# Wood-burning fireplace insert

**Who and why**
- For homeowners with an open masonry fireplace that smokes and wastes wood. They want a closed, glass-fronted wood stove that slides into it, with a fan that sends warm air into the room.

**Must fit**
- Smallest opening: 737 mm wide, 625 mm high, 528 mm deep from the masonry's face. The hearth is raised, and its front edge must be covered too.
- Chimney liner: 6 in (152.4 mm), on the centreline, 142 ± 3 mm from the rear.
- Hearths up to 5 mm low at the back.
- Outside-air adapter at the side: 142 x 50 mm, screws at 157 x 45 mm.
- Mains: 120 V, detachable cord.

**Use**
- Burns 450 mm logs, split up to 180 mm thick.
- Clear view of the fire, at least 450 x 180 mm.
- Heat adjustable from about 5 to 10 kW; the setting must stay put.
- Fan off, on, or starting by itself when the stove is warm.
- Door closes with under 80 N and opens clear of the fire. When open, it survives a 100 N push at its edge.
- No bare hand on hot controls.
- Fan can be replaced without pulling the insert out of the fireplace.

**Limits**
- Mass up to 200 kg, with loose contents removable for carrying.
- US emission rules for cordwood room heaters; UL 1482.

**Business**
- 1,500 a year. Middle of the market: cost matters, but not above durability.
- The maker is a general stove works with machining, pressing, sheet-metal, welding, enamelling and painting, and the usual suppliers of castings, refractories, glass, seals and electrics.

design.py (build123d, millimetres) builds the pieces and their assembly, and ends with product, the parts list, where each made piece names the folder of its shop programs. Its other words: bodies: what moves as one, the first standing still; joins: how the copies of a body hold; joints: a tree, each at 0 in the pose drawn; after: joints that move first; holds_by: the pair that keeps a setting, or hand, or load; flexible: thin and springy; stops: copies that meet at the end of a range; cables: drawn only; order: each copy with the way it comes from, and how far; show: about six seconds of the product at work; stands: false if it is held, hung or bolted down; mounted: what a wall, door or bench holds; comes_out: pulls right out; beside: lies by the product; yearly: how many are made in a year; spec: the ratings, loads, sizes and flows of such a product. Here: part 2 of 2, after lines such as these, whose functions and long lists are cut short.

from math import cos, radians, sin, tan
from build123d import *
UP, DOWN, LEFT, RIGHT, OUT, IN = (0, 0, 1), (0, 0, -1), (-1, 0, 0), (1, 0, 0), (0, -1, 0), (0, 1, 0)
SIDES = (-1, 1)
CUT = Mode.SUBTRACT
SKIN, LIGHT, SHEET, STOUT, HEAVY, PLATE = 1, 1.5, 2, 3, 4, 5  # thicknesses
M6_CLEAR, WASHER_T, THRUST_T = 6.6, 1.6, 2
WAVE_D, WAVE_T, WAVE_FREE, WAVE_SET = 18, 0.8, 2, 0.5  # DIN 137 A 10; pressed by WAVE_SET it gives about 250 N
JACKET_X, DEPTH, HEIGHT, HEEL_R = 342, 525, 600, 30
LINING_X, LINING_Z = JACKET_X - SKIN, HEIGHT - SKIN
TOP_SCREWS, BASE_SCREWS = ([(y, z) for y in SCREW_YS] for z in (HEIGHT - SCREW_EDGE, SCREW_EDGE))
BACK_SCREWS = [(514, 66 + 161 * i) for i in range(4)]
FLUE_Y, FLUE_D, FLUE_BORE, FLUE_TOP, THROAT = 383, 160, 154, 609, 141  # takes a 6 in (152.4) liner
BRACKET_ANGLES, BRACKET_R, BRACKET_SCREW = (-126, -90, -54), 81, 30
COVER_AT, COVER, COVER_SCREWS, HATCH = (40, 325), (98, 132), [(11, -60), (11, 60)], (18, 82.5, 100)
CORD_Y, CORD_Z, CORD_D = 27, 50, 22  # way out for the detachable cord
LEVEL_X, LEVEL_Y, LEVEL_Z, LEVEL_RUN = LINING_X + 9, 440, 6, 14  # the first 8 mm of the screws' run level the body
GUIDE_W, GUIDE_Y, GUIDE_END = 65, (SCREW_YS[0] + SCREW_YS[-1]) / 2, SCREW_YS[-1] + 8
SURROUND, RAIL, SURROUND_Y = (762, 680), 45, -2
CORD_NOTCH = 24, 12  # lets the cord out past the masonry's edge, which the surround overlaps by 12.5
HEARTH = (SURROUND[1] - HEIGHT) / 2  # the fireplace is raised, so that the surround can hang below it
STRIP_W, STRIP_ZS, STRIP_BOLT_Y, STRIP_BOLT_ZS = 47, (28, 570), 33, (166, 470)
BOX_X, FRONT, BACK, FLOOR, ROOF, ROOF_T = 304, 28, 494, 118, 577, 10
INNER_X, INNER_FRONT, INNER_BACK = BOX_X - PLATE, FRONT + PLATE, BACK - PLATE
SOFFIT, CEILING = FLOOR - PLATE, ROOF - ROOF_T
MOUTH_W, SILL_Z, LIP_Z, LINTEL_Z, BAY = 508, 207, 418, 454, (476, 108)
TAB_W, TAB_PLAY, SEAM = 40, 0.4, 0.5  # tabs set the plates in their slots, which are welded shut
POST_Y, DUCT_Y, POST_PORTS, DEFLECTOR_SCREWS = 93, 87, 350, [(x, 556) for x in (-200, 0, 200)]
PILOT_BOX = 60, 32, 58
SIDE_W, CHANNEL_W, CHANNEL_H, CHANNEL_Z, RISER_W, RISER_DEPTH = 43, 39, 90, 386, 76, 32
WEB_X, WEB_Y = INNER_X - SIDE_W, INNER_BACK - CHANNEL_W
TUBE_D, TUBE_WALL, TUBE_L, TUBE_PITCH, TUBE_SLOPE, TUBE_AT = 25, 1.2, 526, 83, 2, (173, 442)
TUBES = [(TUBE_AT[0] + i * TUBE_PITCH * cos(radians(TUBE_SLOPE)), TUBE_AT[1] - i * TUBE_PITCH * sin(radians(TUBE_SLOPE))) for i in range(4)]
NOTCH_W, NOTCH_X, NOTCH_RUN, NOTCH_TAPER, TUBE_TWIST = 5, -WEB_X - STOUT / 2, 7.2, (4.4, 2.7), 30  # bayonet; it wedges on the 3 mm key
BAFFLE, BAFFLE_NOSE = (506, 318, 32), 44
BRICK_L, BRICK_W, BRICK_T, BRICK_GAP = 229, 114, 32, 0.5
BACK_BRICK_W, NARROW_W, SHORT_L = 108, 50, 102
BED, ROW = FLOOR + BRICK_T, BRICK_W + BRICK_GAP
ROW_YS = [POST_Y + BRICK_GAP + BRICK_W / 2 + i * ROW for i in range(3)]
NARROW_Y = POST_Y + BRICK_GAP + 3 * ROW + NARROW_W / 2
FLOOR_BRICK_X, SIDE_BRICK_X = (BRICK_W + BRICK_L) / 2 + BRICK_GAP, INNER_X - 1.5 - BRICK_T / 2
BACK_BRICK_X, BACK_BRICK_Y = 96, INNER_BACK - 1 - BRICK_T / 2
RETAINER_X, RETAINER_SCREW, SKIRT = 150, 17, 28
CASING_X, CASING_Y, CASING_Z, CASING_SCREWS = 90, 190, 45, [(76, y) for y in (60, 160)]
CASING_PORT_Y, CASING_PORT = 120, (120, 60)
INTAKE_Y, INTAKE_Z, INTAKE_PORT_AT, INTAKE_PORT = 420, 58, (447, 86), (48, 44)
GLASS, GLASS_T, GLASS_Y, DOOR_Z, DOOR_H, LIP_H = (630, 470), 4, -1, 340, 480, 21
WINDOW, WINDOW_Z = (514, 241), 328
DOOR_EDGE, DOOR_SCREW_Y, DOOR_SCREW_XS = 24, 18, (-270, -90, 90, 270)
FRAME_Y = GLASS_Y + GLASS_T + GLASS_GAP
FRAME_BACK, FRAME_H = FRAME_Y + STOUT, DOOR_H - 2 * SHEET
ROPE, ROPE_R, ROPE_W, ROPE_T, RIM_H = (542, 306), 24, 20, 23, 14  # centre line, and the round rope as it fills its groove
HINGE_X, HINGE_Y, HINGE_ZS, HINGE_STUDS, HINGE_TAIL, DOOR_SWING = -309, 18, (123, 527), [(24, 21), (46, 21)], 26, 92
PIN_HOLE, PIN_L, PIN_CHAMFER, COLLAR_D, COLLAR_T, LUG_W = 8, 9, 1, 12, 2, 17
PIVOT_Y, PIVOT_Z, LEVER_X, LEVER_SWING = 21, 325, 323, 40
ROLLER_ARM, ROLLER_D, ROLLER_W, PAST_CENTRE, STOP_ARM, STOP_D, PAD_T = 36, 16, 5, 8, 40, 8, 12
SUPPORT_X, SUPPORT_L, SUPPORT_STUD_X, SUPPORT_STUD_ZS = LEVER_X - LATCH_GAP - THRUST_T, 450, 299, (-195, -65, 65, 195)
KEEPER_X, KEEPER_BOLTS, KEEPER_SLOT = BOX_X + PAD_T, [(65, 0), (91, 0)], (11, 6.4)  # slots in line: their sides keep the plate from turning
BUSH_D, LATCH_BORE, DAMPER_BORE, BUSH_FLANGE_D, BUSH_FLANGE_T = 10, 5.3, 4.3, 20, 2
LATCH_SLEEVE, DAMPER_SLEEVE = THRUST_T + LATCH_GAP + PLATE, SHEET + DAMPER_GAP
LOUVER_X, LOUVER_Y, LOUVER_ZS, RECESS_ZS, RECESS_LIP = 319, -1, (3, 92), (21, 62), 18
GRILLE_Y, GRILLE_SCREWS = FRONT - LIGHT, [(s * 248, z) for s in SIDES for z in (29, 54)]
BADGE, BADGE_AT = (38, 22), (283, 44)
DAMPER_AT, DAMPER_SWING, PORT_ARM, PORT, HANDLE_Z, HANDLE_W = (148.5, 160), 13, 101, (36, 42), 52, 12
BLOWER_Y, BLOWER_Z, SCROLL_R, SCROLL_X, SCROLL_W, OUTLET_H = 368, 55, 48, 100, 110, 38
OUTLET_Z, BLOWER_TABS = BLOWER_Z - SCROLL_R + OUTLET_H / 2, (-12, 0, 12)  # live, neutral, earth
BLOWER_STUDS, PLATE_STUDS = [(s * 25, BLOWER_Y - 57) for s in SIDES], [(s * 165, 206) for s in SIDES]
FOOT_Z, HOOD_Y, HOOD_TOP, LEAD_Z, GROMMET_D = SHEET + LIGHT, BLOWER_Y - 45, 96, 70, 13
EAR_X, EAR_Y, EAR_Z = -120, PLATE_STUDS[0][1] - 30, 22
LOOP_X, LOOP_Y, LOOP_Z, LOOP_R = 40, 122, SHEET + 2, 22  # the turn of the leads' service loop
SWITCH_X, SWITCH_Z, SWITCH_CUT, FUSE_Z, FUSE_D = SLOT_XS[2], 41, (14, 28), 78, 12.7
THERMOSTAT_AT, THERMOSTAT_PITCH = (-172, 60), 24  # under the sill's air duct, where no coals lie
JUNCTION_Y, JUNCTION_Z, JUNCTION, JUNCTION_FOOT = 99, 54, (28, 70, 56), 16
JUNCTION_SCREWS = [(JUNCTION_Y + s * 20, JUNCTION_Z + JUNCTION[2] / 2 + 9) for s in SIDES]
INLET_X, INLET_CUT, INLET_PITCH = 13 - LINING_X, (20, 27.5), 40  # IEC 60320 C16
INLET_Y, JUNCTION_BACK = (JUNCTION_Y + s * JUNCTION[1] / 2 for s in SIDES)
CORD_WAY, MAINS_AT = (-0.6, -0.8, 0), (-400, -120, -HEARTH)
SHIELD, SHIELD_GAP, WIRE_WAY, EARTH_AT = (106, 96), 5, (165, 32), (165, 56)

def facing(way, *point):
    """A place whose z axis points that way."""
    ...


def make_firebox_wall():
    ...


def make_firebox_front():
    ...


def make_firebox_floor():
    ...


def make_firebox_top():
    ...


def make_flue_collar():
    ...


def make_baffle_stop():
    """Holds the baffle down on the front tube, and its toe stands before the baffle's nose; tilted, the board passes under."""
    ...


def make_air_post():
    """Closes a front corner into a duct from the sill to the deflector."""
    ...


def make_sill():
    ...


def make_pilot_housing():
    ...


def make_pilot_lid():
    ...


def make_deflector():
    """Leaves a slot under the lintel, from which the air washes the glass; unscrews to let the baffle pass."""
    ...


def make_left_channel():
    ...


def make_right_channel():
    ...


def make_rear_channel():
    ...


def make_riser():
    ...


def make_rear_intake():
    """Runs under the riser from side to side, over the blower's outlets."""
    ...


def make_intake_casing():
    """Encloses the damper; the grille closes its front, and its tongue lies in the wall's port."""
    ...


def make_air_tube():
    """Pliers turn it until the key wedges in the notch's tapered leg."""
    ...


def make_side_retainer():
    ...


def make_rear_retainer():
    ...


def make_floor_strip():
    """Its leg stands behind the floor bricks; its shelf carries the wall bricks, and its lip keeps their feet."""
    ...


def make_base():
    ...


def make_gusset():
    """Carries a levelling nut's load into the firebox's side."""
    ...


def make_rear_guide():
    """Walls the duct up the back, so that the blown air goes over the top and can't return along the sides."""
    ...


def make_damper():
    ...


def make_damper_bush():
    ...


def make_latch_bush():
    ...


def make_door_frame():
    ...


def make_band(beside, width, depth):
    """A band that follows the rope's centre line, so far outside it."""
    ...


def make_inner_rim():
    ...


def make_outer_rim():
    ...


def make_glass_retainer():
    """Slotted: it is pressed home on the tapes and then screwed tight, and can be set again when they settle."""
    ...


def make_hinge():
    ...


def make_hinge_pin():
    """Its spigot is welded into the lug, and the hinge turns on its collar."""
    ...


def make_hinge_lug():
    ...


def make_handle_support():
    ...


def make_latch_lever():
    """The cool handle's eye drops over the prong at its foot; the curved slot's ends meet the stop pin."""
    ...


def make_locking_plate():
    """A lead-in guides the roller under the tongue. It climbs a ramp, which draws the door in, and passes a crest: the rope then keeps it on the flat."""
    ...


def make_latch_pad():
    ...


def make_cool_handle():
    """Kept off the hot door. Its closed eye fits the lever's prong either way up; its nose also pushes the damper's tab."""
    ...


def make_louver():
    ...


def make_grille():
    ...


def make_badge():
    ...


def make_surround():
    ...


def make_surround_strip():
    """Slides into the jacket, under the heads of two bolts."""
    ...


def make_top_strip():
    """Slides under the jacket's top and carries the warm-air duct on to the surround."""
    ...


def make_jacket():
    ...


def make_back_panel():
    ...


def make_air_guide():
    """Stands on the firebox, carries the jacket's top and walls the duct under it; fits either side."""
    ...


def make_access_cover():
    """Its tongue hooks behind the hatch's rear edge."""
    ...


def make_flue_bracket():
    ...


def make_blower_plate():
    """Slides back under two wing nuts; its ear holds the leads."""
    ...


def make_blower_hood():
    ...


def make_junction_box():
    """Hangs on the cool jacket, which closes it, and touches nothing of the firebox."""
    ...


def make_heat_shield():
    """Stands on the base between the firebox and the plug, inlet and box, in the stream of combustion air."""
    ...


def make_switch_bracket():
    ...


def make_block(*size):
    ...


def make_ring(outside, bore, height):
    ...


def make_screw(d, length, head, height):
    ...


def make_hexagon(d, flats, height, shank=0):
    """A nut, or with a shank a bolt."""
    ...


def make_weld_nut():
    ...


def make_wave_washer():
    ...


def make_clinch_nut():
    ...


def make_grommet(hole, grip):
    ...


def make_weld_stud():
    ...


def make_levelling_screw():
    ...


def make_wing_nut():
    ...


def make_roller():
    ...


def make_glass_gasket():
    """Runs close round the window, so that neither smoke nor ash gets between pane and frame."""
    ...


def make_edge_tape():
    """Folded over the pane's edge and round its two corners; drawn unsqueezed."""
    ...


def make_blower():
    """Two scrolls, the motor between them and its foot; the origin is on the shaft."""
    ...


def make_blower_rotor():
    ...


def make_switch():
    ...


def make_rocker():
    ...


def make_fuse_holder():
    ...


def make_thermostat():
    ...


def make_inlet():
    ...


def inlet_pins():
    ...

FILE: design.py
def make_cord_plug():
    """IEC 60320 C15; the origin is the inlet's."""
    with BuildPart() as plug:
        with Locations((0, -12, 0)):
            Box(21, 18, 30)
        fillet(plug.edges().filter_by(Axis.Y), 4)
        with Locations((0, 5, 0)):
            Box(15.5, 16, 23.5)
        with Locations(facing(CORD_WAY, 0, -21, 0)):
            Cylinder(4.5, 14)
        add(inlet_pins(), mode=CUT)
    return plug.part

def make_mains_plug():
    """NEMA 5-15P, lying on its back."""
    with BuildPart() as plug:
        Box(24, 30, 22, align=(Align.CENTER, Align.MIN, Align.MIN))
        fillet(plug.edges().filter_by(Axis.Y), 5)
        with Locations([(s * 6.35, 38, 6) for s in SIDES]):
            Box(1.5, 16, 6.35)
        with Locations(facing(IN, 0, 39.5, 18)):
            Cylinder(2.4, 19)
    return plug.part


# Places
DOOR_STUDS = [(HINGE_X + x, z + COLLAR_T + up) for z in HINGE_ZS for x, up in HINGE_STUDS] + [(SUPPORT_STUD_X, DOOR_Z + z) for z in SUPPORT_STUD_ZS]
NUT_YS = [FRAME_BACK + HEAVY] * 4 + [FRAME_BACK + WASHER_T + STOUT] * 4

if __name__ == "__main__":
    tapping, m5, m5_bolt = make_screw(4.8, 9.5, 9.1, 4), make_screw(5, 8, 9.5, 3.7), make_hexagon(5, 8, 3.5, 6)
    wave, weld_nut, lock_nut = make_wave_washer(), make_weld_nut(), make_hexagon(5, 8, 5.1)
    brick, narrow = make_block(BRICK_L, BRICK_W, BRICK_T), make_block(BRICK_L, NARROW_W, BRICK_T)
    laid, stood = FLOOR + BRICK_T / 2, BED + BRICK_L / 2
    on_side, on_back = Rot(0, 90, 0), Rot(90, 0, 90)
    hearth = Pos(0, 0, HEARTH)
    door, window = Pos(0, 0, DOOR_Z), Pos(0, FRAME_BACK, WINDOW_Z)
    pivot, roller = Pos(0, PIVOT_Y, PIVOT_Z), Pos(0, PIVOT_Y + ROLLER_ARM, PIVOT_Z)
    damper, blower = Pos(*DAMPER_AT, SOFFIT), Pos(0, BLOWER_Y, BLOWER_Z)
    switch, inlet = Pos(SWITCH_X, INNER_FRONT, SWITCH_Z), Pos(INLET_X, INLET_Y, JUNCTION_Z)
    flips = Rot(0, 0, 0), Rot(0, 180, 0)
    brackets = [Pos(0, FLUE_Y, HEIGHT) * Rot(0, 0, a) * Pos(BRACKET_R, 0) for a in BRACKET_ANGLES]
    retainers = [Pos(s * WEB_X, TUBES[1][0], CHANNEL_Z) * Rot(0, 0, -90 * s) for s in SIDES] + [Pos(s * RETAINER_X, WEB_Y, CHANNEL_Z) for s in SIDES]
    clinches = [facing((s, 0, 0), s * JACKET_X, STRIP_BOLT_Y, z) for s in SIDES for z in STRIP_BOLT_ZS]
    levels = [Pos(s * LEVEL_X, LEVEL_Y, LEVEL_Z) for s in SIDES]
    stud_seats = [facing(IN, x, y, z) for (x, z), y in zip(DOOR_STUDS, NUT_YS)]
    bolt_seats = [pivot * facing(RIGHT, KEEPER_X + PLATE, y, z) for y, z in KEEPER_BOLTS]

    def copies(piece, places):
        return [hearth * place * piece for place in places]

    assembly = Compound(children=[
        hearth * make_firebox_wall(),  # Firebox wall-1
        hearth * Pos(0, FRONT, 0) * make_firebox_front(),  # Firebox front-1
        hearth * Pos(0, 0, SOFFIT) * make_firebox_floor(),  # Firebox floor-1
        hearth * Pos(0, 0, CEILING) * make_firebox_top(),  # Firebox top-1
        hearth * Pos(0, FLUE_Y, ROOF) * make_flue_collar(),  # Flue collar-1
        *copies(make_baffle_stop(), [Pos(s * 62, 0, CEILING) for s in SIDES]),  # Baffle stop
        *copies(make_air_post(), [Pos(0, INNER_FRONT, (FLOOR + CEILING) / 2) * flip * Pos(MOUTH_W / 2, 0) for flip in flips]),  # Air post
        hearth * make_sill(),  # Sill-1
        hearth * Pos(0, DUCT_Y, FLOOR) * make_pilot_housing(),  # Pilot housing-1
        hearth * Pos(0, DUCT_Y, FLOOR + PILOT_BOX[2]) * make_pilot_lid(),  # Pilot lid-1
        hearth * make_deflector(),  # Deflector-1
        *copies(make_screw(5, 12, 9.5, 3.7), [facing(OUT, x, FRONT, z) for x, z in DEFLECTOR_SCREWS]),  # Deflector screw
        *copies(weld_nut, [facing(IN, x, INNER_FRONT + STOUT, z) for x, z in DEFLECTOR_SCREWS]),  # Weld nut
        *copies(weld_nut, [place * facing(IN, 0, STOUT, RETAINER_SCREW) for place in retainers]),  # Weld nut
        hearth * Pos(-WEB_X, 0, CHANNEL_Z) * make_left_channel(),  # Left channel-1
        hearth * Pos(WEB_X, 0, CHANNEL_Z) * make_right_channel(),  # Right channel-1
        hearth * Pos(0, WEB_Y, CHANNEL_Z) * make_rear_channel(),  # Rear channel-1
        hearth * Pos(0, INNER_BACK, FLOOR) * make_riser(),  # Riser-1
        hearth * make_rear_intake(),  # Rear intake-1
        *copies(make_rear_guide(), [Pos(s * (LINING_X - GUIDE_W), 0) for s in SIDES]),  # Rear guide
        hearth * make_base(),  # Base-1
        *copies(make_gusset(), [Pos(s * BOX_X, LEVEL_Y, SHEET) * Rot(0, 0, 90 - 90 * s) for s in SIDES]),  # Gusset
        *copies(make_hexagon(12, 18, 10.8), levels),  # Levelling nut
        *copies(make_levelling_screw(), [place * Pos(0, 0, LEVEL_RUN) for place in levels]),  # Levelling screw
        *copies(make_hinge_lug(), [Pos(HINGE_X, HINGE_Y, z) for z in HINGE_ZS]),  # Hinge lug
        hearth * pivot * Plane.YZ.offset(BOX_X).location * make_latch_pad(),  # Latch pad-1
        *copies(make_air_tube(), [Pos(0, y, z) * Rot(90 + TUBE_TWIST / 2, 0, 0) for y, z in TUBES]),  # Air tube
        hearth * Pos(0, *TUBE_AT) * Rot(-TUBE_SLOPE, 0, 0) * Pos(0, BAFFLE[1] / 2 - BAFFLE_NOSE, (TUBE_D + BAFFLE[2]) / 2) * make_block(*BAFFLE),  # Baffle-1
        *copies(brick, [Pos(s * FLOOR_BRICK_X, y, laid) for s in SIDES for y in ROW_YS]),  # Firebrick
        *copies(brick, [Pos(s * SIDE_BRICK_X, y, stood + LIGHT) * on_side for s in SIDES for y in ROW_YS]),  # Firebrick
        *copies(brick, [Pos(s * (BACK_BRICK_X + (BACK_BRICK_W + BRICK_W) / 2 + BRICK_GAP), BACK_BRICK_Y, stood) * on_back for s in SIDES]),  # Firebrick
        hearth * Pos(0, INNER_BACK - RISER_DEPTH - 1 - BRICK_L / 2, laid) * Rot(0, 0, 90) * brick,  # Firebrick-15
        *copies(narrow, [Pos(s * FLOOR_BRICK_X, NARROW_Y, laid) for s in SIDES] + [Pos(s * SIDE_BRICK_X, NARROW_Y, stood + LIGHT) * on_side for s in SIDES]),  # Narrow brick
        *copies(make_block(BRICK_L, BACK_BRICK_W, BRICK_T), [Pos(s * BACK_BRICK_X, BACK_BRICK_Y, stood) * on_back for s in SIDES]),  # Back brick
        hearth * Pos(0, INNER_BACK - RISER_DEPTH - 2 - BRICK_L - SHORT_L / 2, laid) * make_block(BRICK_W, SHORT_L, BRICK_T),  # Short brick-1
        *copies(make_floor_strip(), [Pos(s * INNER_X, (POST_Y + INNER_BACK) / 2, FLOOR) * Rot(0, 0, 90 - 90 * s) for s in SIDES]),  # Floor strip
        *copies(make_side_retainer(), retainers[:2]),  # Side retainer
        *copies(make_rear_retainer(), retainers[2:]),  # Rear retainer
        *copies(m5, [place * facing(OUT, 0, -SKIN, RETAINER_SCREW) for place in retainers]),  # Retainer screw
        hearth * damper * make_damper(),  # Damper-1
        hearth * damper * facing(DOWN, 0, 0, 0) * make_damper_bush(),  # Damper bush-1
        hearth * damper * facing(DOWN, 0, 0, WAVE_SET / 2 - SHEET) * wave,  # Wave washer-1

        hearth * damper * facing(DOWN, 0, 0, -DAMPER_SLEEVE - BUSH_FLANGE_T) * make_screw(4, 10, 8, 3.1),  # Damper screw-1
        hearth * make_intake_casing(),  # Intake casing-1
        *copies(m5_bolt, [facing(DOWN, x, y, SOFFIT - LIGHT) for x, y in CASING_SCREWS]),  # Casing bolt
        hearth * door * make_door_frame(),  # Door frame-1
        hearth * window * make_inner_rim(),  # Inner rim-1
        hearth * window * make_outer_rim(),  # Outer rim-1
        hearth * window * make_band(0, ROPE_W, ROPE_T),  # Door rope-1
        hearth * Pos(0, FRAME_Y, WINDOW_Z) * make_glass_gasket(),  # Glass gasket-1
        hearth * door * Pos(0, GLASS_Y + GLASS_T / 2) * make_block(GLASS[0], GLASS_T, GLASS[1]),  # Glass-1
        *copies(make_edge_tape(), [door * flip * Pos(0, GLASS_Y + GLASS_T / 2, GLASS[1] / 2) for flip in flips]),  # Edge tape

        *copies(make_glass_retainer(), [door * flip * Pos(0, 0, DOOR_H / 2) for flip in flips]),  # Glass retainer
        *copies(make_screw(4, 6, 7.6, 2.2), [door * flip * Pos(x, DOOR_SCREW_Y, DOOR_H / 2) for flip in flips for x in DOOR_SCREW_XS]),  # Glass screw
        *copies(make_hinge(), [Pos(HINGE_X, HINGE_Y, z + COLLAR_T) for z in HINGE_ZS]),  # Hinge
        *copies(make_hinge_pin(), [facing(DOWN, HINGE_X, HINGE_Y, z + COLLAR_T) for z in HINGE_ZS]),  # Hinge pin
        *copies(make_weld_stud(), [facing(IN, x, FRAME_BACK, z) for x, z in DOOR_STUDS]),  # Door stud
        *copies(make_ring(16, 8.4, WASHER_T), [facing(IN, x, FRAME_BACK, z) for x, z in DOOR_STUDS[4:]]),  # Shim washer
        *copies(make_ring(14, 6.4, WASHER_T), stud_seats + bolt_seats + [Pos(x, y, FOOT_Z) for x, y in PLATE_STUDS]),  # Spring washer
        *copies(make_hexagon(6, 10, 6), [seat * Pos(0, 0, WASHER_T) for seat in stud_seats]),  # Door nut
        hearth * pivot * Pos(SUPPORT_X, 0) * make_handle_support(),  # Handle support-1
        hearth * pivot * facing(RIGHT, SUPPORT_X - STOUT, 0, -STOP_ARM) * make_ring(STOP_D, 0, 12),  # Stop pin-1
        hearth * pivot * facing(RIGHT, SUPPORT_X, 0, 0) * make_latch_bush(),  # Latch bush-1
        hearth * pivot * facing(RIGHT, SUPPORT_X, 0, 0) * make_ring(20, 10.5, THRUST_T),  # Thrust washer-1
        hearth * pivot * facing(LEFT, LEVER_X + WAVE_SET / 2, 0, 0) * wave,  # Wave washer-2
        hearth * pivot * facing(LEFT, LEVER_X + WAVE_SET / 2 - WAVE_T, 0, 0) * wave,  # Wave washer-3
        hearth * pivot * facing(RIGHT, SUPPORT_X + LATCH_SLEEVE + BUSH_FLANGE_T, 0, 0) * make_screw(5, 25, 9.5, 2.75),  # Pivot screw-1
        hearth * pivot * facing(LEFT, SUPPORT_X - STOUT, 0, 0) * lock_nut,  # Latch nut-1
        hearth * pivot * Plane.YZ.offset(LEVER_X).location * make_latch_lever(),  # Latch lever-1
        *copies(make_ring(10, 5.3, 1), [roller * facing(LEFT, LEVER_X - i, 0, 0) for i in range(2)]),  # Roller washer
        hearth * roller * facing(RIGHT, KEEPER_X, 0, 0) * make_ring(8.5, 5, ROLLER_W),  # Roller inner ring-1
        hearth * roller * facing(RIGHT, KEEPER_X, 0, 0) * make_roller(),  # Roller outer ring-1
        hearth * roller * facing(RIGHT, LEVER_X + PLATE, 0, 0) * make_screw(5, 20, 9.5, 2.75),  # Latch screw-1
        hearth * roller * facing(LEFT, KEEPER_X, 0, 0) * lock_nut,  # Latch nut-2
        hearth * pivot * Plane.YZ.offset(KEEPER_X).location * make_locking_plate(),  # Locking plate-1
        *copies(make_hexagon(6, 10, 4, 14), [seat * Pos(0, 0, WASHER_T) for seat in bolt_seats]),  # Locking bolt
        hearth * Pos(-450, 300, -HEARTH) * Rot(0, 0, 90) * make_cool_handle(),  # Cool handle-1
        hearth * Pos(0, LOUVER_Y) * make_louver(),  # Louver-1
        hearth * Pos(0, FRONT) * make_grille(),  # Grille-1
        hearth * Pos(BADGE_AT[0], LOUVER_Y, BADGE_AT[1]) * make_badge(),  # Badge-1
        *copies(make_screw(5, 8, 9.5, 2.75), [facing(OUT, x, GRILLE_Y, z) for x, z in GRILLE_SCREWS]),  # Louver screw
        hearth * make_jacket(),  # Jacket-1
        hearth * Pos(0, DEPTH) * make_back_panel(),  # Back panel-1
        *copies(make_air_guide(), [Pos(s * LINING_X, GUIDE_Y, LINING_Z) * Rot(0, 0, 90 - 90 * s) for s in SIDES]),  # Air guide
        *copies(tapping, [facing((s, 0, 0), s * JACKET_X, y, z) for s in SIDES for y, z in TOP_SCREWS + BASE_SCREWS + BACK_SCREWS]),  # Jacket screw
        hearth * Pos(JACKET_X, *COVER_AT) * make_access_cover(),  # Access cover-1
        *copies(tapping, [Pos(JACKET_X, *COVER_AT) * facing(RIGHT, SKIN, y, z) for y, z in COVER_SCREWS]),  # Cover screw
        *copies(make_flue_bracket(), brackets),  # Flue bracket
        *copies(tapping, [place * Pos(BRACKET_SCREW, 0, SHEET) for place in brackets]),  # Bracket screw
        *copies(make_clinch_nut(), clinches),  # Clinch nut
        *copies(m5_bolt, [place * facing(DOWN, 0, 0, -SKIN - SHEET) for place in clinches]),  # Surround bolt
        hearth * Pos(0, SURROUND_Y, HEIGHT / 2) * make_surround(),  # Surround-1
        *copies(make_surround_strip(), [Pos(s * (LINING_X - SHEET / 2), 0) for s in SIDES]),  # Surround strip
        hearth * Pos(0, SURROUND_Y, LINING_Z - SEAM) * make_top_strip(),  # Top strip-1
        *copies(make_ring(6, 0, 16), [Pos(*at) for at in PLATE_STUDS]),  # Base stud
        hearth * Pos(0, 0, SHEET) * make_blower_plate(),  # Blower plate-1
        *copies(make_ring(4, 0, 12), [Pos(x, y, SHEET) for x, y in BLOWER_STUDS]),  # Blower stud
        hearth * blower * make_blower(),  # Blower-1
        hearth * blower * make_blower_rotor(),  # Blower rotor-1
        hearth * make_blower_hood(),  # Blower hood-1
        *copies(make_hexagon(4, 7, 5), [Pos(x, y, FOOT_Z + SHEET + SKIN) for x, y in BLOWER_STUDS]),  # Lock nut
        *copies(make_wing_nut(), [Pos(x, y, FOOT_Z + WASHER_T) for x, y in PLATE_STUDS]),  # Wing nut
        hearth * facing(RIGHT, -BOX_X, *WIRE_WAY) * make_grommet(GROMMET_D, PLATE),  # Wall grommet-1
        hearth * facing(IN, 0, HOOD_Y - SKIN, LEAD_Z) * make_grommet(GROMMET_D, SKIN),  # Hood grommet-1
        hearth * facing(IN, EAR_X, EAR_Y, EAR_Z) * make_grommet(GROMMET_D, LIGHT),  # Plate grommet-1
        hearth * facing(OUT, INLET_X, JUNCTION_BACK, JUNCTION_Z) * make_grommet(GROMMET_D, SKIN),  # Box grommet-1
        hearth * facing(RIGHT, -JACKET_X, CORD_Y, CORD_Z) * make_grommet(CORD_D, SKIN),  # Cord grommet-1
        hearth * switch * make_switch_bracket(),  # Switch bracket-1
        hearth * switch * make_switch(),  # Switch-1
        hearth * switch * make_rocker(),  # Rocker-1
        hearth * Pos(SWITCH_X, INNER_FRONT, FUSE_Z) * Rot(90, 0, 0) * make_fuse_holder(),  # Fuse holder-1
        hearth * Pos(*THERMOSTAT_AT, SOFFIT) * make_thermostat(),  # Thermostat-1
        *copies(make_screw(3, 5, 5.6, 2.4), [Pos(*THERMOSTAT_AT, SOFFIT) * facing(DOWN, 0, s * THERMOSTAT_PITCH / 2, -0.8) for s in SIDES]),  # Thermostat screw
        hearth * Pos(-BOX_X - SHIELD_GAP, INNER_FRONT, SHEET) * make_heat_shield(),  # Heat shield-1
        hearth * Pos(-LINING_X, JUNCTION_Y, JUNCTION_Z) * make_junction_box(),  # Junction box-1
        *copies(tapping, [facing(LEFT, -JACKET_X, y, z) for y, z in JUNCTION_SCREWS]),  # Box screw
        hearth * inlet * make_inlet(),  # Inlet-1
        *copies(make_screw(3.5, 9.5, 6.6, 2.9), [inlet * facing(OUT, 0, -3, s * INLET_PITCH / 2) for s in SIDES]),  # Inlet screw
        hearth * inlet * make_cord_plug(),  # Cord plug-1
        hearth * Pos(MAINS_AT) * Rot(0, 0, 180) * make_mains_plug(),  # Mains plug-1
        hearth * facing(LEFT, -BOX_X, *EARTH_AT) * make_ring(10, 4.3, 1),  # Earth terminal-1
        hearth * facing(LEFT, -BOX_X - 1, *EARTH_AT) * make_screw(4, 6, 8, 3.1),  # Earth screw-1
    ])


def each(name, *numbers):
    return [f"{name}-{n}" for n in numbers or [1]]


def run(name, first, last):
    return each(name, *range(first, last + 1))


def made(material, finish, *names):
    return {name: {"folder": name.lower().replace(" ", "_"), "material": material, "finish": finish} for name in names}


def put(copies, *path, **more):
    """One step of assembly; the path leads from the place outward, each move a way and a length."""
    moves = [[length * c for c in way] for way, length in zip(path[::2], path[1::2])]
    return {"put": [copies] if isinstance(copies, str) else copies, **({"path": moves} if moves else {}), **more}


def spot(x, y, z):
    return [x, y, HEARTH + z]


def threaded(name, material, finish, male, d, pitch, length):
    return {"bought": name, "material": material, "finish": finish, "threads": [{"male": male, "d": d, "pitch": pitch, "from": [0, 0, 0], "to": [0, 0, length]}]}


def lead(colour, *points):
    """Glass-braided silicone wire, 0.75 mm2 and 200 C, with insulated push-on flag ends."""
    return {"d": 2.5, "finish": f"{colour} rubber", "through": [["body", spot(*at), list(way)] for at, way in points]}


def from_inlet(dx, dz):
    return ((INLET_X + dx, INLET_Y + 24, JUNCTION_Z + dz), IN), ((INLET_X + dx, JUNCTION_BACK, JUNCTION_Z + dz / 4), IN)


def through_wall(dy, dz):
    return [((x, WIRE_WAY[0] + dy, WIRE_WAY[1] + dz), RIGHT) for x in (-BOX_X - 4, -INNER_X + 10)]


def to_blower(pole):
    """A loop on the base lets the blower come right out with its leads on; then through the grommets of the plate's ear and of the hood."""
    aside = 2.6 * (pole - 1)
    r = LOOP_R + aside
    loop = (EAR_X, -r, RIGHT), (LOOP_X, -r, RIGHT), (LOOP_X + r, 0, IN), (LOOP_X, r, LEFT), (EAR_X + 40, r, LEFT)
    return (*[((x, LOOP_Y + y, LOOP_Z), way) for x, y, way in loop],
            ((EAR_X + aside, EAR_Y, EAR_Z), IN), ((aside, HOOD_Y - 3, LEAD_Z), IN), ((BLOWER_TABS[pole], BLOWER_Y - 34, LEAD_Z), IN))


def tip(x, y, z, axis, angle):
    """A wall brick is tipped inward on its foot to pass the door."""
    return {"at": spot(x, y, z), "axis": axis, "angle": angle}


FIREBRICK = {"material": "fireclay", "finish": "#d8c8a8 paint"}
GASKET = {"material": "glass-fibre felt", "finish": "black fabric"}
BLOWER = "twin-wheel centrifugal blower 120 V 90 W, 176 CFM, class H, thermally protected"
SWITCH = "rocker switch on-off-on 125 V 10 A, 125 C"
ROLLER = "high-temperature ball bearing 625, 5 x 16 x 5, graphite-lubricated, 350 C"
GROMMET = {"material": "silicone", "finish": "black rubber", "grams": 1}
WELDS = {  # MIG, gas-tight round the fire; studs with the stud gun, M5 nuts by projection welding
    "Firebox wall-1": ["Firebox floor-1", "Firebox front-1", "Firebox top-1", "Base-1", "Left channel-1", "Right channel-1", "Rear channel-1",
                       "Riser-1", "Rear intake-1", "Latch pad-1", *each("Air post", 1, 2), *each("Hinge lug", 1, 2), *each("Rear guide", 1, 2), *each("Gusset", 1, 2)],
    "Firebox front-1": ["Firebox floor-1", "Firebox top-1", "Base-1", "Sill-1", *each("Air post", 1, 2), *each("Hinge lug", 1, 2)],
    "Firebox top-1": ["Flue collar-1", *each("Baffle stop", 1, 2)],
    "Firebox floor-1": ["Riser-1", "Rear intake-1", "Sill-1", *each("Air post", 1, 2)],
    "Sill-1": ["Pilot housing-1", "Pilot lid-1", *each("Air post", 1, 2)], "Pilot housing-1": ["Pilot lid-1"],
    "Rear channel-1": ["Left channel-1", "Right channel-1", "Riser-1", *each("Weld nut", 6, 7)],
    "Deflector-1": run("Weld nut", 1, 3), "Left channel-1": ["Weld nut-4"], "Right channel-1": ["Weld nut-5"],
    "Base-1": ["Switch bracket-1", "Heat shield-1", *each("Levelling nut", 1, 2), *each("Gusset", 1, 2)],
    "Door frame-1": ["Inner rim-1", "Outer rim-1", *run("Door stud", 1, 8)], "Handle support-1": ["Stop pin-1"],
    "Hinge lug-1": ["Hinge pin-1"], "Hinge lug-2": ["Hinge pin-2"], "Louver-1": ["Grille-1"], "Surround-1": ["Top strip-1", *each("Surround strip", 1, 2)],
}
PRESSED = {  # self-clinching: the sheet flows into a knurled undercut, drawn plain
    "Base-1": each("Base stud", 1, 2), "Blower plate-1": each("Blower stud", 1, 2), "Jacket-1": run("Clinch nut", 1, 4),
    "Inlet-1": ["Cord plug-1"]}  # the plug's contacts grip the inlet's pins
SNAPPED = {"Switch bracket-1": ["Switch-1", "Fuse holder-1"], "Firebox wall-1": ["Wall grommet-1"], "Blower hood-1": ["Hood grommet-1"],
           "Blower plate-1": ["Plate grommet-1"], "Junction box-1": ["Box grommet-1"], "Jacket-1": ["Cord grommet-1"]}
GLUED = {  # the rope with 315 C stove silicone; the tapes' adhesive backs only place them until the retainers squeeze them
    "Door frame-1": ["Door rope-1", "Glass gasket-1"], "Glass-1": each("Edge tape", 1, 2), "Louver-1": ["Badge-1"]}
RESTING = {
    "Firebox floor-1": [*each("Firebrick", *range(1, 7), 15), *each("Narrow brick", 1, 2), "Short brick-1", *each("Floor strip", 1, 2)],
    **{f"Firebrick-{n}": [f"Floor strip-{(n + 2) // 3}"] for n in range(1, 7)},
    **{f"Floor strip-{n}": [*run("Firebrick", 3 * n + 4, 3 * n + 6), f"Narrow brick-{n + 2}"] for n in (1, 2)},
    **{f"Narrow brick-{n}": [f"Firebrick-{n + 12}", f"Back brick-{n}"] for n in (1, 2)},
    **{f"Air tube-{n}": ["Baffle-1"] for n in range(1, 5)},
}
AUTO_TAB, COMMON_TAB, MANUAL_TAB = ((SWITCH_X, INNER_FRONT + 28, SWITCH_Z + z) for z in (-9, 0, 9))
FUSE_TABS = [(SWITCH_X + s * 4, INNER_FRONT + 40, FUSE_Z) for s in SIDES]
THERMOSTAT_TABS = [(THERMOSTAT_AT[0] + s * 5, THERMOSTAT_AT[1], SOFFIT - 20) for s in SIDES]

product = {
    "name": "Wood-burning fireplace insert",
    "yearly": 1500,
    "pieces": {
        **made("mild steel S235", "dark grey paint", "Firebox wall", "Firebox front", "Firebox floor", "Firebox top", "Flue collar", "Baffle stop", "Air post",
               "Sill", "Pilot housing", "Deflector", "Left channel", "Right channel", "Rear channel", "Riser", "Base", "Switch bracket", "Hinge lug", "Latch pad",
               "Door frame", "Inner rim", "Outer rim", "Glass retainer", "Hinge", "Hinge pin", "Handle support", "Surround", "Surround strip", "Damper",
               "Rear guide", "Gusset", "Pilot lid", "Rear intake", "Heat shield", "Top strip"),
        **made("steel DC01", "dark grey paint", "Louver", "Grille", "Air guide", "Intake casing"),
        **made("galvanised steel DX51D", "zinc steel", "Jacket", "Back panel", "Access cover", "Blower plate", "Blower hood", "Junction box"),
        **made("stainless steel 304", "stainless steel", "Air tube", "Side retainer", "Rear retainer", "Floor strip", "Latch lever", "Locking plate", "Cool handle",
               "Flue bracket"),
        **made("brass C360", "brass", "Damper bush", "Latch bush"),
        **made("aluminium 5052-H32", "black paint", "Badge"),
        **{name: {"bought": size} for name, size in {
            "Jacket screw": "TAPPING 4.8x9.5", "Cover screw": "TAPPING 4.8x9.5", "Bracket screw": "TAPPING 4.8x9.5", "Inlet screw": "TAPPING 3.5x9.5",
            "Surround bolt": "ISO4017 M5x6", "Box screw": "TAPPING 4.8x9.5", "Earth screw": "ISO7045 M4x6", "Louver screw": "ISO7380 M5x8",
            "Levelling screw": "ISO4026 M12x20", "Base stud": "STUD M6x16", "Blower stud": "STUD M4x12", "Lock nut": "ISO10511 M4",
            "Wing nut": "DIN315 M6", "Clinch nut": "CLINCH M5"}.items()},
        **{name: {"bought": size, "material": "stainless steel 304", "finish": "stainless steel"} for name, size in {
            "Retainer screw": "ISO7045 M5x8", "Damper screw": "ISO7045 M4x10", "Deflector screw": "ISO7045 M5x12", "Thermostat screw": "ISO7045 M3x5",
            "Glass screw": "ISO7380 M4x6", "Latch screw": "ISO7380 M5x20", "Locking bolt": "ISO4017 M6x14", "Shim washer": "ISO7089 M8",
            "Thrust washer": "ISO7089 M10", "Roller washer": "ISO7089 M5", "Pivot screw": "ISO7380 M5x25", "Casing bolt": "ISO4017 M5x6"}.items()},
        "Wave washer": {"bought": "wave spring washer DIN 137 A 10, 10.5 x 18 x 0.8, free height 2", "material": "stainless spring steel 301",
                        "finish": "stainless steel", "flexible": True},
        "Door stud": threaded("weld stud ISO 13918 M6 x 16, unplated", "mild steel S235", "steel", True, 6, 1, 16),
        "Levelling nut": threaded("hexagon weld nut M12, unplated", "mild steel S235", "dark grey paint", False, 12, 1.75, 10.8),
        "Weld nut": threaded("hexagon weld nut DIN 929 M5, unplated", "mild steel S235", "dark grey paint", False, 5, 0.8, 4),
        "Door nut": threaded("all-metal lock nut ISO 7042 M6", "steel", "zinc steel", False, 6, 1, 6),
        "Latch nut": threaded("all-metal lock nut ISO 7042 M5", "steel", "zinc steel", False, 5, 0.8, 5.1),
        "Spring washer": {"bought": "conical spring washer DIN 6796 M6", "material": "spring steel", "finish": "blackened steel"},
        "Stop pin": {"bought": "parallel pin ISO 2338 8 x 12, unhardened, unplated", "material": "mild steel S235", "finish": "dark grey paint"},
        **{name: {"bought": ROLLER, "material": "steel", "finish": "blackened steel"} for name in ("Roller inner ring", "Roller outer ring")},

        "Firebrick": {"bought": "firebrick 229 x 114 x 32", "grams": 1750, **FIREBRICK},
        "Back brick": {"bought": "firebrick 229 x 108 x 32", "grams": 1660, **FIREBRICK},
        "Narrow brick": {"bought": "firebrick 229 x 50 x 32", "grams": 770, **FIREBRICK},
        "Short brick": {"bought": "firebrick 114 x 102 x 32", "grams": 780, **FIREBRICK},
        "Baffle": {"bought": "ceramic fibre board 506 x 318 x 32, 1260 C", "material": "ceramic", "finish": "white paint", "grams": 1900},
        "Glass": {"bought": "glass-ceramic pane 630 x 470 x 4, edges ground, 760 C", "material": "glass", "finish": "clear", "grams": 3000},
        "Door rope": {"bought": "glass-fibre stove rope 23 mm", "grams": 300, **GASKET},
        "Glass gasket": {"bought": "adhesive glass-fibre stove tape 10 x 4.5", "grams": 30, **GASKET},
        "Edge tape": {"bought": "adhesive glass-fibre stove tape 30 x 4", "grams": 20, **GASKET},
        "Blower": {"bought": BLOWER, "material": "steel", "finish": "zinc steel", "grams": 2200},
        "Blower rotor": {"bought": BLOWER, "material": "aluminium", "finish": "aluminium", "grams": 400},
        "Switch": {"bought": SWITCH, "material": "PA6", "finish": "black plastic", "grams": 8},
        "Rocker": {"bought": SWITCH, "material": "PA6", "finish": "black plastic", "grams": 2},
        "Thermostat": {"bought": "ceramic disc thermostat 125 V 10 A, closes at 43 C, bears 250 C", "material": "ceramic", "finish": "aluminium", "grams": 8},
        "Inlet": {"bought": "IEC C16 hot-condition mains inlet 250 V 10 A, 120 C", "material": "PA6-GF30 V0", "finish": "black plastic", "grams": 12},
        "Fuse holder": {"bought": "snap-in panel fuse holder 5 x 20 with fuse T 1.6 A 250 V", "material": "phenolic", "finish": "black plastic", "grams": 6},
        "Wall grommet": {"bought": "grommet for a 13 mm hole in 5 mm", **GROMMET},
        "Hood grommet": {"bought": "grommet for a 13 mm hole in 1 mm", **GROMMET},
        "Plate grommet": {"bought": "grommet for a 13 mm hole in 1.5 mm", **GROMMET},
        "Box grommet": {"bought": "grommet for a 13 mm hole in 1 mm", **GROMMET},
        "Cord plug": {"bought": "angled IEC C15 hot-condition plug, 120 C, moulded on the detachable cord", "material": "silicone", "finish": "black rubber", "grams": 20},

        "Mains plug": {"bought": "NEMA 5-15P mains plug 125 V, moulded on the detachable cord", "material": "PVC", "finish": "black plastic", "grams": 25},
        "Cord grommet": {"bought": "slit grommet for a 22 mm hole in 1 mm", **GROMMET},
        "Earth terminal": {"bought": "serrated ring terminal M4", "material": "brass", "finish": "brass"},
    },
    "bodies": {
        "body": [],
        "door": ["Door frame-1", "Inner rim-1", "Outer rim-1", "Door rope-1", "Glass gasket-1", "Glass-1", *each("Edge tape", 1, 2), *each("Glass retainer", 1, 2),
                 *run("Glass screw", 1, 8), *each("Hinge", 1, 2), *run("Door stud", 1, 8), *run("Shim washer", 1, 4),
                 *run("Spring washer", 1, 8), *run("Door nut", 1, 8),
                 "Handle support-1", "Stop pin-1", "Latch bush-1", "Thrust washer-1", *each("Wave washer", 2, 3), "Pivot screw-1", "Latch nut-1"],
        "lever": ["Latch lever-1", *each("Roller washer", 1, 2), "Roller inner ring-1", "Latch screw-1", "Latch nut-2"],
        "roller": ["Roller outer ring-1"], "damper": ["Damper-1"], "rocker": ["Rocker-1"], "rotor": ["Blower rotor-1"],
        "foot 1": ["Levelling screw-1"], "foot 2": ["Levelling screw-2"],
    },
    "joins": [[b, a, how] for how, table in {"weld": WELDS, "press": PRESSED, "snap": SNAPPED, "glue": GLUED, "rests": RESTING}.items()
              for a in table for b in table[a]],
    "joints": [
        {"name": "door", "type": "hinge", "on": "body", "moves": "door", "at": spot(HINGE_X, HINGE_Y, DOOR_Z), "axis": DOWN, "range": [0, DOOR_SWING],
         "after": {"latch": LEVER_SWING}},  # once open it lifts off its pins
        {"name": "latch", "type": "hinge", "on": "door", "moves": "lever", "at": spot(LEVER_X, PIVOT_Y, PIVOT_Z), "axis": LEFT, "range": [0, LEVER_SWING],
         "holds_by": ["Wave washer-2", "Latch lever-1"]},  # when shut, the rope also holds the roller past the locking plate's crest
        {"name": "roller", "type": "hinge", "on": "lever", "moves": "roller", "at": spot(KEEPER_X, PIVOT_Y + ROLLER_ARM, PIVOT_Z), "axis": RIGHT},
        {"name": "damper", "type": "hinge", "on": "body", "moves": "damper", "at": spot(*DAMPER_AT, SOFFIT), "axis": DOWN, "range": [-DAMPER_SWING, DAMPER_SWING],
         "holds_by": ["Wave washer-1", "Damper-1"]},
        {"name": "switch", "type": "hinge", "on": "body", "moves": "rocker", "at": spot(SWITCH_X, INNER_FRONT, SWITCH_Z), "axis": RIGHT, "range": [-12, 12],
         "holds_by": ["Switch-1", "Rocker-1"]},
        {"name": "blower", "type": "hinge", "on": "body", "moves": "rotor", "at": spot(0, BLOWER_Y, BLOWER_Z), "axis": RIGHT},
        *[{"name": f"level {n}", "type": "screw", "on": "body", "moves": f"foot {n}", "at": spot(s * LEVEL_X, LEVEL_Y, LEVEL_Z), "axis": DOWN, "pitch": 1.75,
           "range": [0, 360 * LEVEL_RUN / 1.75], "comes_out": True} for n, s in enumerate(SIDES, 1)],
    ],
    "stops": [{"joint": "door", "at": DOOR_SWING, "between": ["Hinge-1", "Firebox wall-1"]},
              *[{"joint": "latch", "at": at, "between": ["Latch lever-1", "Stop pin-1"]} for at in (0, LEVER_SWING)],
              *[{"joint": "damper", "at": s * DAMPER_SWING, "between": ["Damper-1", "Grille-1"]} for s in SIDES]],
    "cables": [
        lead("black", *from_inlet(-2, 7), *through_wall(-2, 1.5), (FUSE_TABS[0], OUT)),
        lead("black", (FUSE_TABS[1], IN), ((SWITCH_X - 12, 92, 60), DOWN), (COMMON_TAB, OUT)),
        lead("red", (AUTO_TAB, IN), ((THERMOSTAT_TABS[1][0], 80, 50), UP), (THERMOSTAT_TABS[1], UP)),
        lead("red", (THERMOSTAT_TABS[0], DOWN), ((SWITCH_X + 16, 76, 60), DOWN), (MANUAL_TAB, OUT)),  # crimped into one flag with the next lead
        lead("black", (MANUAL_TAB, IN), *to_blower(0)),
        lead("white", *from_inlet(-2, -7), *through_wall(0, -2), ((-200, 100, LOOP_Z), RIGHT), *to_blower(1)),
        lead("green", *from_inlet(2, 0), ((-BOX_X - 1.5, EARTH_AT[0] - 5, EARTH_AT[1]), IN)),
        lead("green", ((-BOX_X - 1.5, EARTH_AT[0] + 5, EARTH_AT[1]), IN), ((INLET_X + 8, EARTH_AT[0] + 14, EARTH_AT[1] - 12), DOWN), *through_wall(2, 1.5),
             ((-200, 97, LOOP_Z), RIGHT), *to_blower(2)),
        {"d": 6, "finish": "black rubber", "through": [
            ["body", spot(INLET_X - 4.2, INLET_Y - 26.6, JUNCTION_Z), CORD_WAY], ["body", spot(-JACKET_X, CORD_Y + 2, CORD_Z), LEFT],
            ["body", spot(CORD_NOTCH[0] - (SURROUND[0] + CORD_NOTCH[1]) / 2, SURROUND_Y - HEAVY / 2, CORD_Z), OUT],
            ["body", spot(*MAINS_AT[:2], 11 - HEARTH), OUT]]},
    ],
    "order": [
        {"group": "right channel", "steps": [put("Right channel-1"), put("Weld nut-5", RIGHT, 50)]},
        {"group": "rear channel", "steps": [put("Rear channel-1"), put(each("Weld nut", 6, 7), IN, 50)]},
        {"group": "ducts", "steps": [
            put("Left channel-1"), put("Weld nut-4", LEFT, 50),
            *[put(f"Air tube-{n + 1}", RIGHT, 30, turn={"at": spot(0, *at), "axis": LEFT, "angle": TUBE_TWIST}) for n, at in enumerate(TUBES)],
            put("@right channel", RIGHT, 30), put("@rear channel", IN, 60)]},
        put("Firebox wall-1"), put("Firebox floor-1", OUT, 500), put("Rear intake-1", DOWN, 120), put("Riser-1", UP, 500), put("@ducts", OUT, 500),
        {"group": "front", "steps": [put("Firebox front-1"), put("Sill-1", IN, 100), put(each("Air post", 1, 2), IN, 100),
                                     put("Pilot housing-1", IN, 50), put("Pilot lid-1", IN, 50)]},
        put("@front", OUT, 120),
        {"group": "top", "steps": [put("Firebox top-1"), put("Flue collar-1", UP, 20), put(each("Baffle stop", 1, 2), DOWN, 20)]},
        put("@top", UP, 100),
        {"group": "base", "steps": [put("Base-1"), put(each("Base stud", 1, 2), DOWN, 30), put(each("Levelling nut", 1, 2), UP, 30),
                                    put(["Switch bracket-1", "Heat shield-1"], UP, 30)]},
        *[{"group": f"lug {n}", "steps": [put(f"Hinge lug-{n}"), put(f"Hinge pin-{n}", UP, 20)]} for n in (1, 2)],
        put("@base", DOWN, 100), put("@lug 1", LEFT, 60), put("@lug 2", LEFT, 60), put("Latch pad-1", RIGHT, 80),
        put(each("Gusset", 1, 2), UP, 600), put(each("Rear guide", 1, 2), IN, 60),  # the welded body is then painted
        put(each("Levelling screw", 1, 2), UP, 30),
        put("Thermostat-1", DOWN, 20, OUT, 200), put(each("Thermostat screw", 1, 2), DOWN, 30, OUT, 200),
        {"group": "blower", "steps": [put("Blower plate-1"), put(each("Blower stud", 1, 2), DOWN, 20), put("Plate grommet-1", OUT, 30),
                                      put(["Blower-1", "Blower rotor-1"], UP, 30),
                                      {"group": "hood", "steps": [put("Blower hood-1"), put("Hood grommet-1", OUT, 30)]},
                                      put("@hood", UP, 110), put(each("Lock nut", 1, 2), UP, 110)]},
        put("@blower", OUT, 500), put(each("Spring washer", 11, 12), UP, 30, OUT, 300), put(each("Wing nut", 1, 2), UP, 30, OUT, 300),
        put("Damper-1", DOWN, 10, OUT, 200), put("Wave washer-1", DOWN, 70, OUT, 200), put("Damper bush-1", DOWN, 70, OUT, 200), put("Damper screw-1", DOWN, 70, OUT, 200),
        put("Intake casing-1", LEFT, 185, DOWN, 6, OUT, 250), put(each("Casing bolt", 1, 2), DOWN, 20, OUT, 200),
        put(["Switch-1", "Rocker-1"], OUT, 70), put("Fuse holder-1", OUT, 70),
        put("Wall grommet-1", LEFT, 70), put("Earth terminal-1", LEFT, 70), put("Earth screw-1", LEFT, 70),
        *[step for n, s in enumerate(SIDES) for step in (
            put(f"Narrow brick-{n + 1}", UP, 100, OUT, 60, (-s, 0, 0), 60, OUT, 500),
            put(run("Firebrick", 3 * n + 1, 3 * n + 3), UP, 100, (-s, 0, 0), 60, OUT, 500), put(f"Floor strip-{n + 1}", UP, 100, (-s, 0, 0), 60, OUT, 500))],
        put(["Firebrick-15", "Short brick-1"], UP, 100, OUT, 500),
        *[put(bricks, *lift, (-s, 0, 0), 40, OUT, 500, turn=tip(s * (SIDE_BRICK_X - BRICK_T / 2), 0, BED + LIGHT, (0, -s, 0), 45)) for n, s in enumerate(SIDES)
          for bricks, lift in ((f"Narrow brick-{n + 3}", (UP, 15, OUT, 60, UP, 45)), (run("Firebrick", 3 * n + 7, 3 * n + 9), (UP, 60)))],
        *[put([f"Firebrick-{n + 13}", f"Back brick-{n + 1}"], UP, 62, OUT, 30, (-s, 0, 0), 20, OUT, 500,
              turn=tip(0, BACK_BRICK_Y - BRICK_T / 2, BED, RIGHT, 60)) for n, s in enumerate(SIDES)],
        *[put(f"{name}-{n + 1}", (-s, 0, 0), 40, DOWN, 100, OUT, 500) for name in ("Side retainer", "Retainer screw") for n, s in enumerate(SIDES)],
        put(each("Rear retainer", 1, 2), OUT, 13, DOWN, 100, OUT, 500), put(each("Retainer screw", 3, 4), OUT, 500),
        put("Baffle-1", (0, -cos(radians(15)), -sin(radians(15))), 520, turn={"at": spot(0, TUBE_AT[0] - 4, TUBE_AT[1] + 28), "axis": RIGHT, "angle": 15 + TUBE_SLOPE}),
        {"group": "deflector", "steps": [put("Deflector-1"), put(run("Weld nut", 1, 3), IN, 70)]},
        put("@deflector", DOWN, 120, OUT, 120), put(run("Deflector screw", 1, 3), OUT, 40),
        put("Back panel-1", IN, 60),
        {"group": "jacket", "steps": [
            put("Jacket-1"), put(each("Clinch nut", 1, 2), LEFT, 20), put(each("Clinch nut", 3, 4), RIGHT, 20),
            put(each("Air guide", 1, 2), DOWN, 40, OUT, 500), put(run("Jacket screw", 1, 4), LEFT, 20), put(run("Jacket screw", 13, 16), RIGHT, 20),
            put(run("Flue bracket", 1, 3), UP, 20), put(run("Bracket screw", 1, 3), UP, 40)]},
        put("@jacket", UP, 620), put(run("Jacket screw", 5, 12), LEFT, 40), put(run("Jacket screw", 17, 24), RIGHT, 40),
        {"group": "junction", "steps": [put("Junction box-1"), put("Box grommet-1", IN, 20), put("Inlet-1", OUT, 40), put(each("Inlet screw", 1, 2), OUT, 20)]},
        put("@junction", OUT, 160), put(each("Box screw", 1, 2), LEFT, 40),
        put("Cord plug-1", OUT, 100), put("Cord grommet-1", LEFT, 30), put("Mains plug-1", LEFT, 50),
        {"group": "louver", "steps": [put("Grille-1"), put("Louver-1", OUT, 20), put("Badge-1", OUT, 10)]},
        put("@louver", OUT, 60), put(run("Louver screw", 1, 4), OUT, 60),
        {"group": "latch", "steps": [
            put("Handle support-1"), put("Stop pin-1", RIGHT, 20), put("Thrust washer-1", RIGHT, 20), put("Wave washer-3", RIGHT, 20), put("Wave washer-2", RIGHT, 20),
            {"group": "lever", "steps": [put("Latch lever-1"), put("Latch screw-1", RIGHT, 30), put("Roller washer-1", LEFT, 20), put("Roller washer-2", LEFT, 20),
                                         put(["Roller inner ring-1", "Roller outer ring-1"], LEFT, 20), put("Latch nut-2", LEFT, 20)]},
            put("@lever", RIGHT, 30), put("Latch bush-1", RIGHT, 20), put("Pivot screw-1", RIGHT, 40), put("Latch nut-1", LEFT, 40)]},
        {"group": "pane", "steps": [put("Glass-1"), put("Edge tape-1", UP, 20), put("Edge tape-2", DOWN, 20)]},
        {"group": "door", "steps": [
            put("Door frame-1"), put(["Inner rim-1", "Outer rim-1"], IN, 30), put(run("Door stud", 1, 8), IN, 30),  # and painted
            put(each("Hinge", 1, 2), IN, 30), put(run("Shim washer", 1, 4), IN, 30), put("@latch", IN, 60),
            put(run("Spring washer", 1, 8), IN, 70), put(run("Door nut", 1, 8), IN, 70), put("Door rope-1", IN, 70), put("Glass gasket-1", OUT, 20), put("@pane", OUT, 20),
            put("Glass retainer-1", UP, 30), put("Glass retainer-2", DOWN, 30), put(run("Glass screw", 1, 4), UP, 20), put(run("Glass screw", 5, 8), DOWN, 20)]},
        put("@door", UP, PIN_L + 2, OUT, 100),
        put("Locking plate-1", UP, 30, RIGHT, 8, OUT, 150), put(each("Spring washer", 9, 10), RIGHT, 60), put(each("Locking bolt", 1, 2), RIGHT, 60),
        put("Access cover-1", (1, -1, 0), 30), put(each("Cover screw", 1, 2), RIGHT, 40),
        {"group": "surround", "steps": [put("Surround-1"), put(["Top strip-1", *each("Surround strip", 1, 2)], IN, 20)]},
        put("@surround", OUT, 80), put(each("Surround bolt", 1, 2), RIGHT, 10, OUT, 80), put(each("Surround bolt", 3, 4), LEFT, 10, DOWN, 75, OUT, 80),
        put("Cool handle-1", LEFT, 50),
    ],
    "show": [
        {"move": {"damper": DAMPER_SWING}, "seconds": 0.6}, {"move": {"latch": LEVER_SWING}, "seconds": 0.6}, {"move": {"door": DOOR_SWING}, "seconds": 1.6},
        {"move": {"door": 0}, "seconds": 1.4}, {"move": {"latch": 0}, "seconds": 0.6}, {"move": {"damper": -DAMPER_SWING, "switch": 12}, "seconds": 0.6},
        {"move": {"blower": 1080}, "seconds": 0.8, "steady": True},
    ],
    "stands": False, "mounted": ["Base-1"],
    "beside": ["Cool handle-1"],  # the hand works the hot latch lever only through this handle
    "spec": {"volts": 120, "watts": 90, "grams": 172000, "loads": [{"joint": "door", "newtons": 100}], "flows": [
        {"of": "air", "in": spot(INNER_X, CASING_PORT_Y, CASING_Z + 30), "out": spot(0, INNER_FRONT + 10, LINTEL_Z + 20), "open": {"damper": DAMPER_SWING}},
        {"of": "air", "in": spot(-INNER_X, *INTAKE_PORT_AT), "out": spot(0, *TUBES[0])},
        {"of": "smoke", "in": spot(0, TUBE_AT[0], WINDOW_Z), "out": spot(0, FLUE_Y, HEIGHT)},
        {"of": "air", "in": spot(-SCROLL_X, INNER_FRONT, BLOWER_Z), "out": spot(-SCROLL_X, INNER_FRONT, (ROOF + LINING_Z) / 2)}]},
}
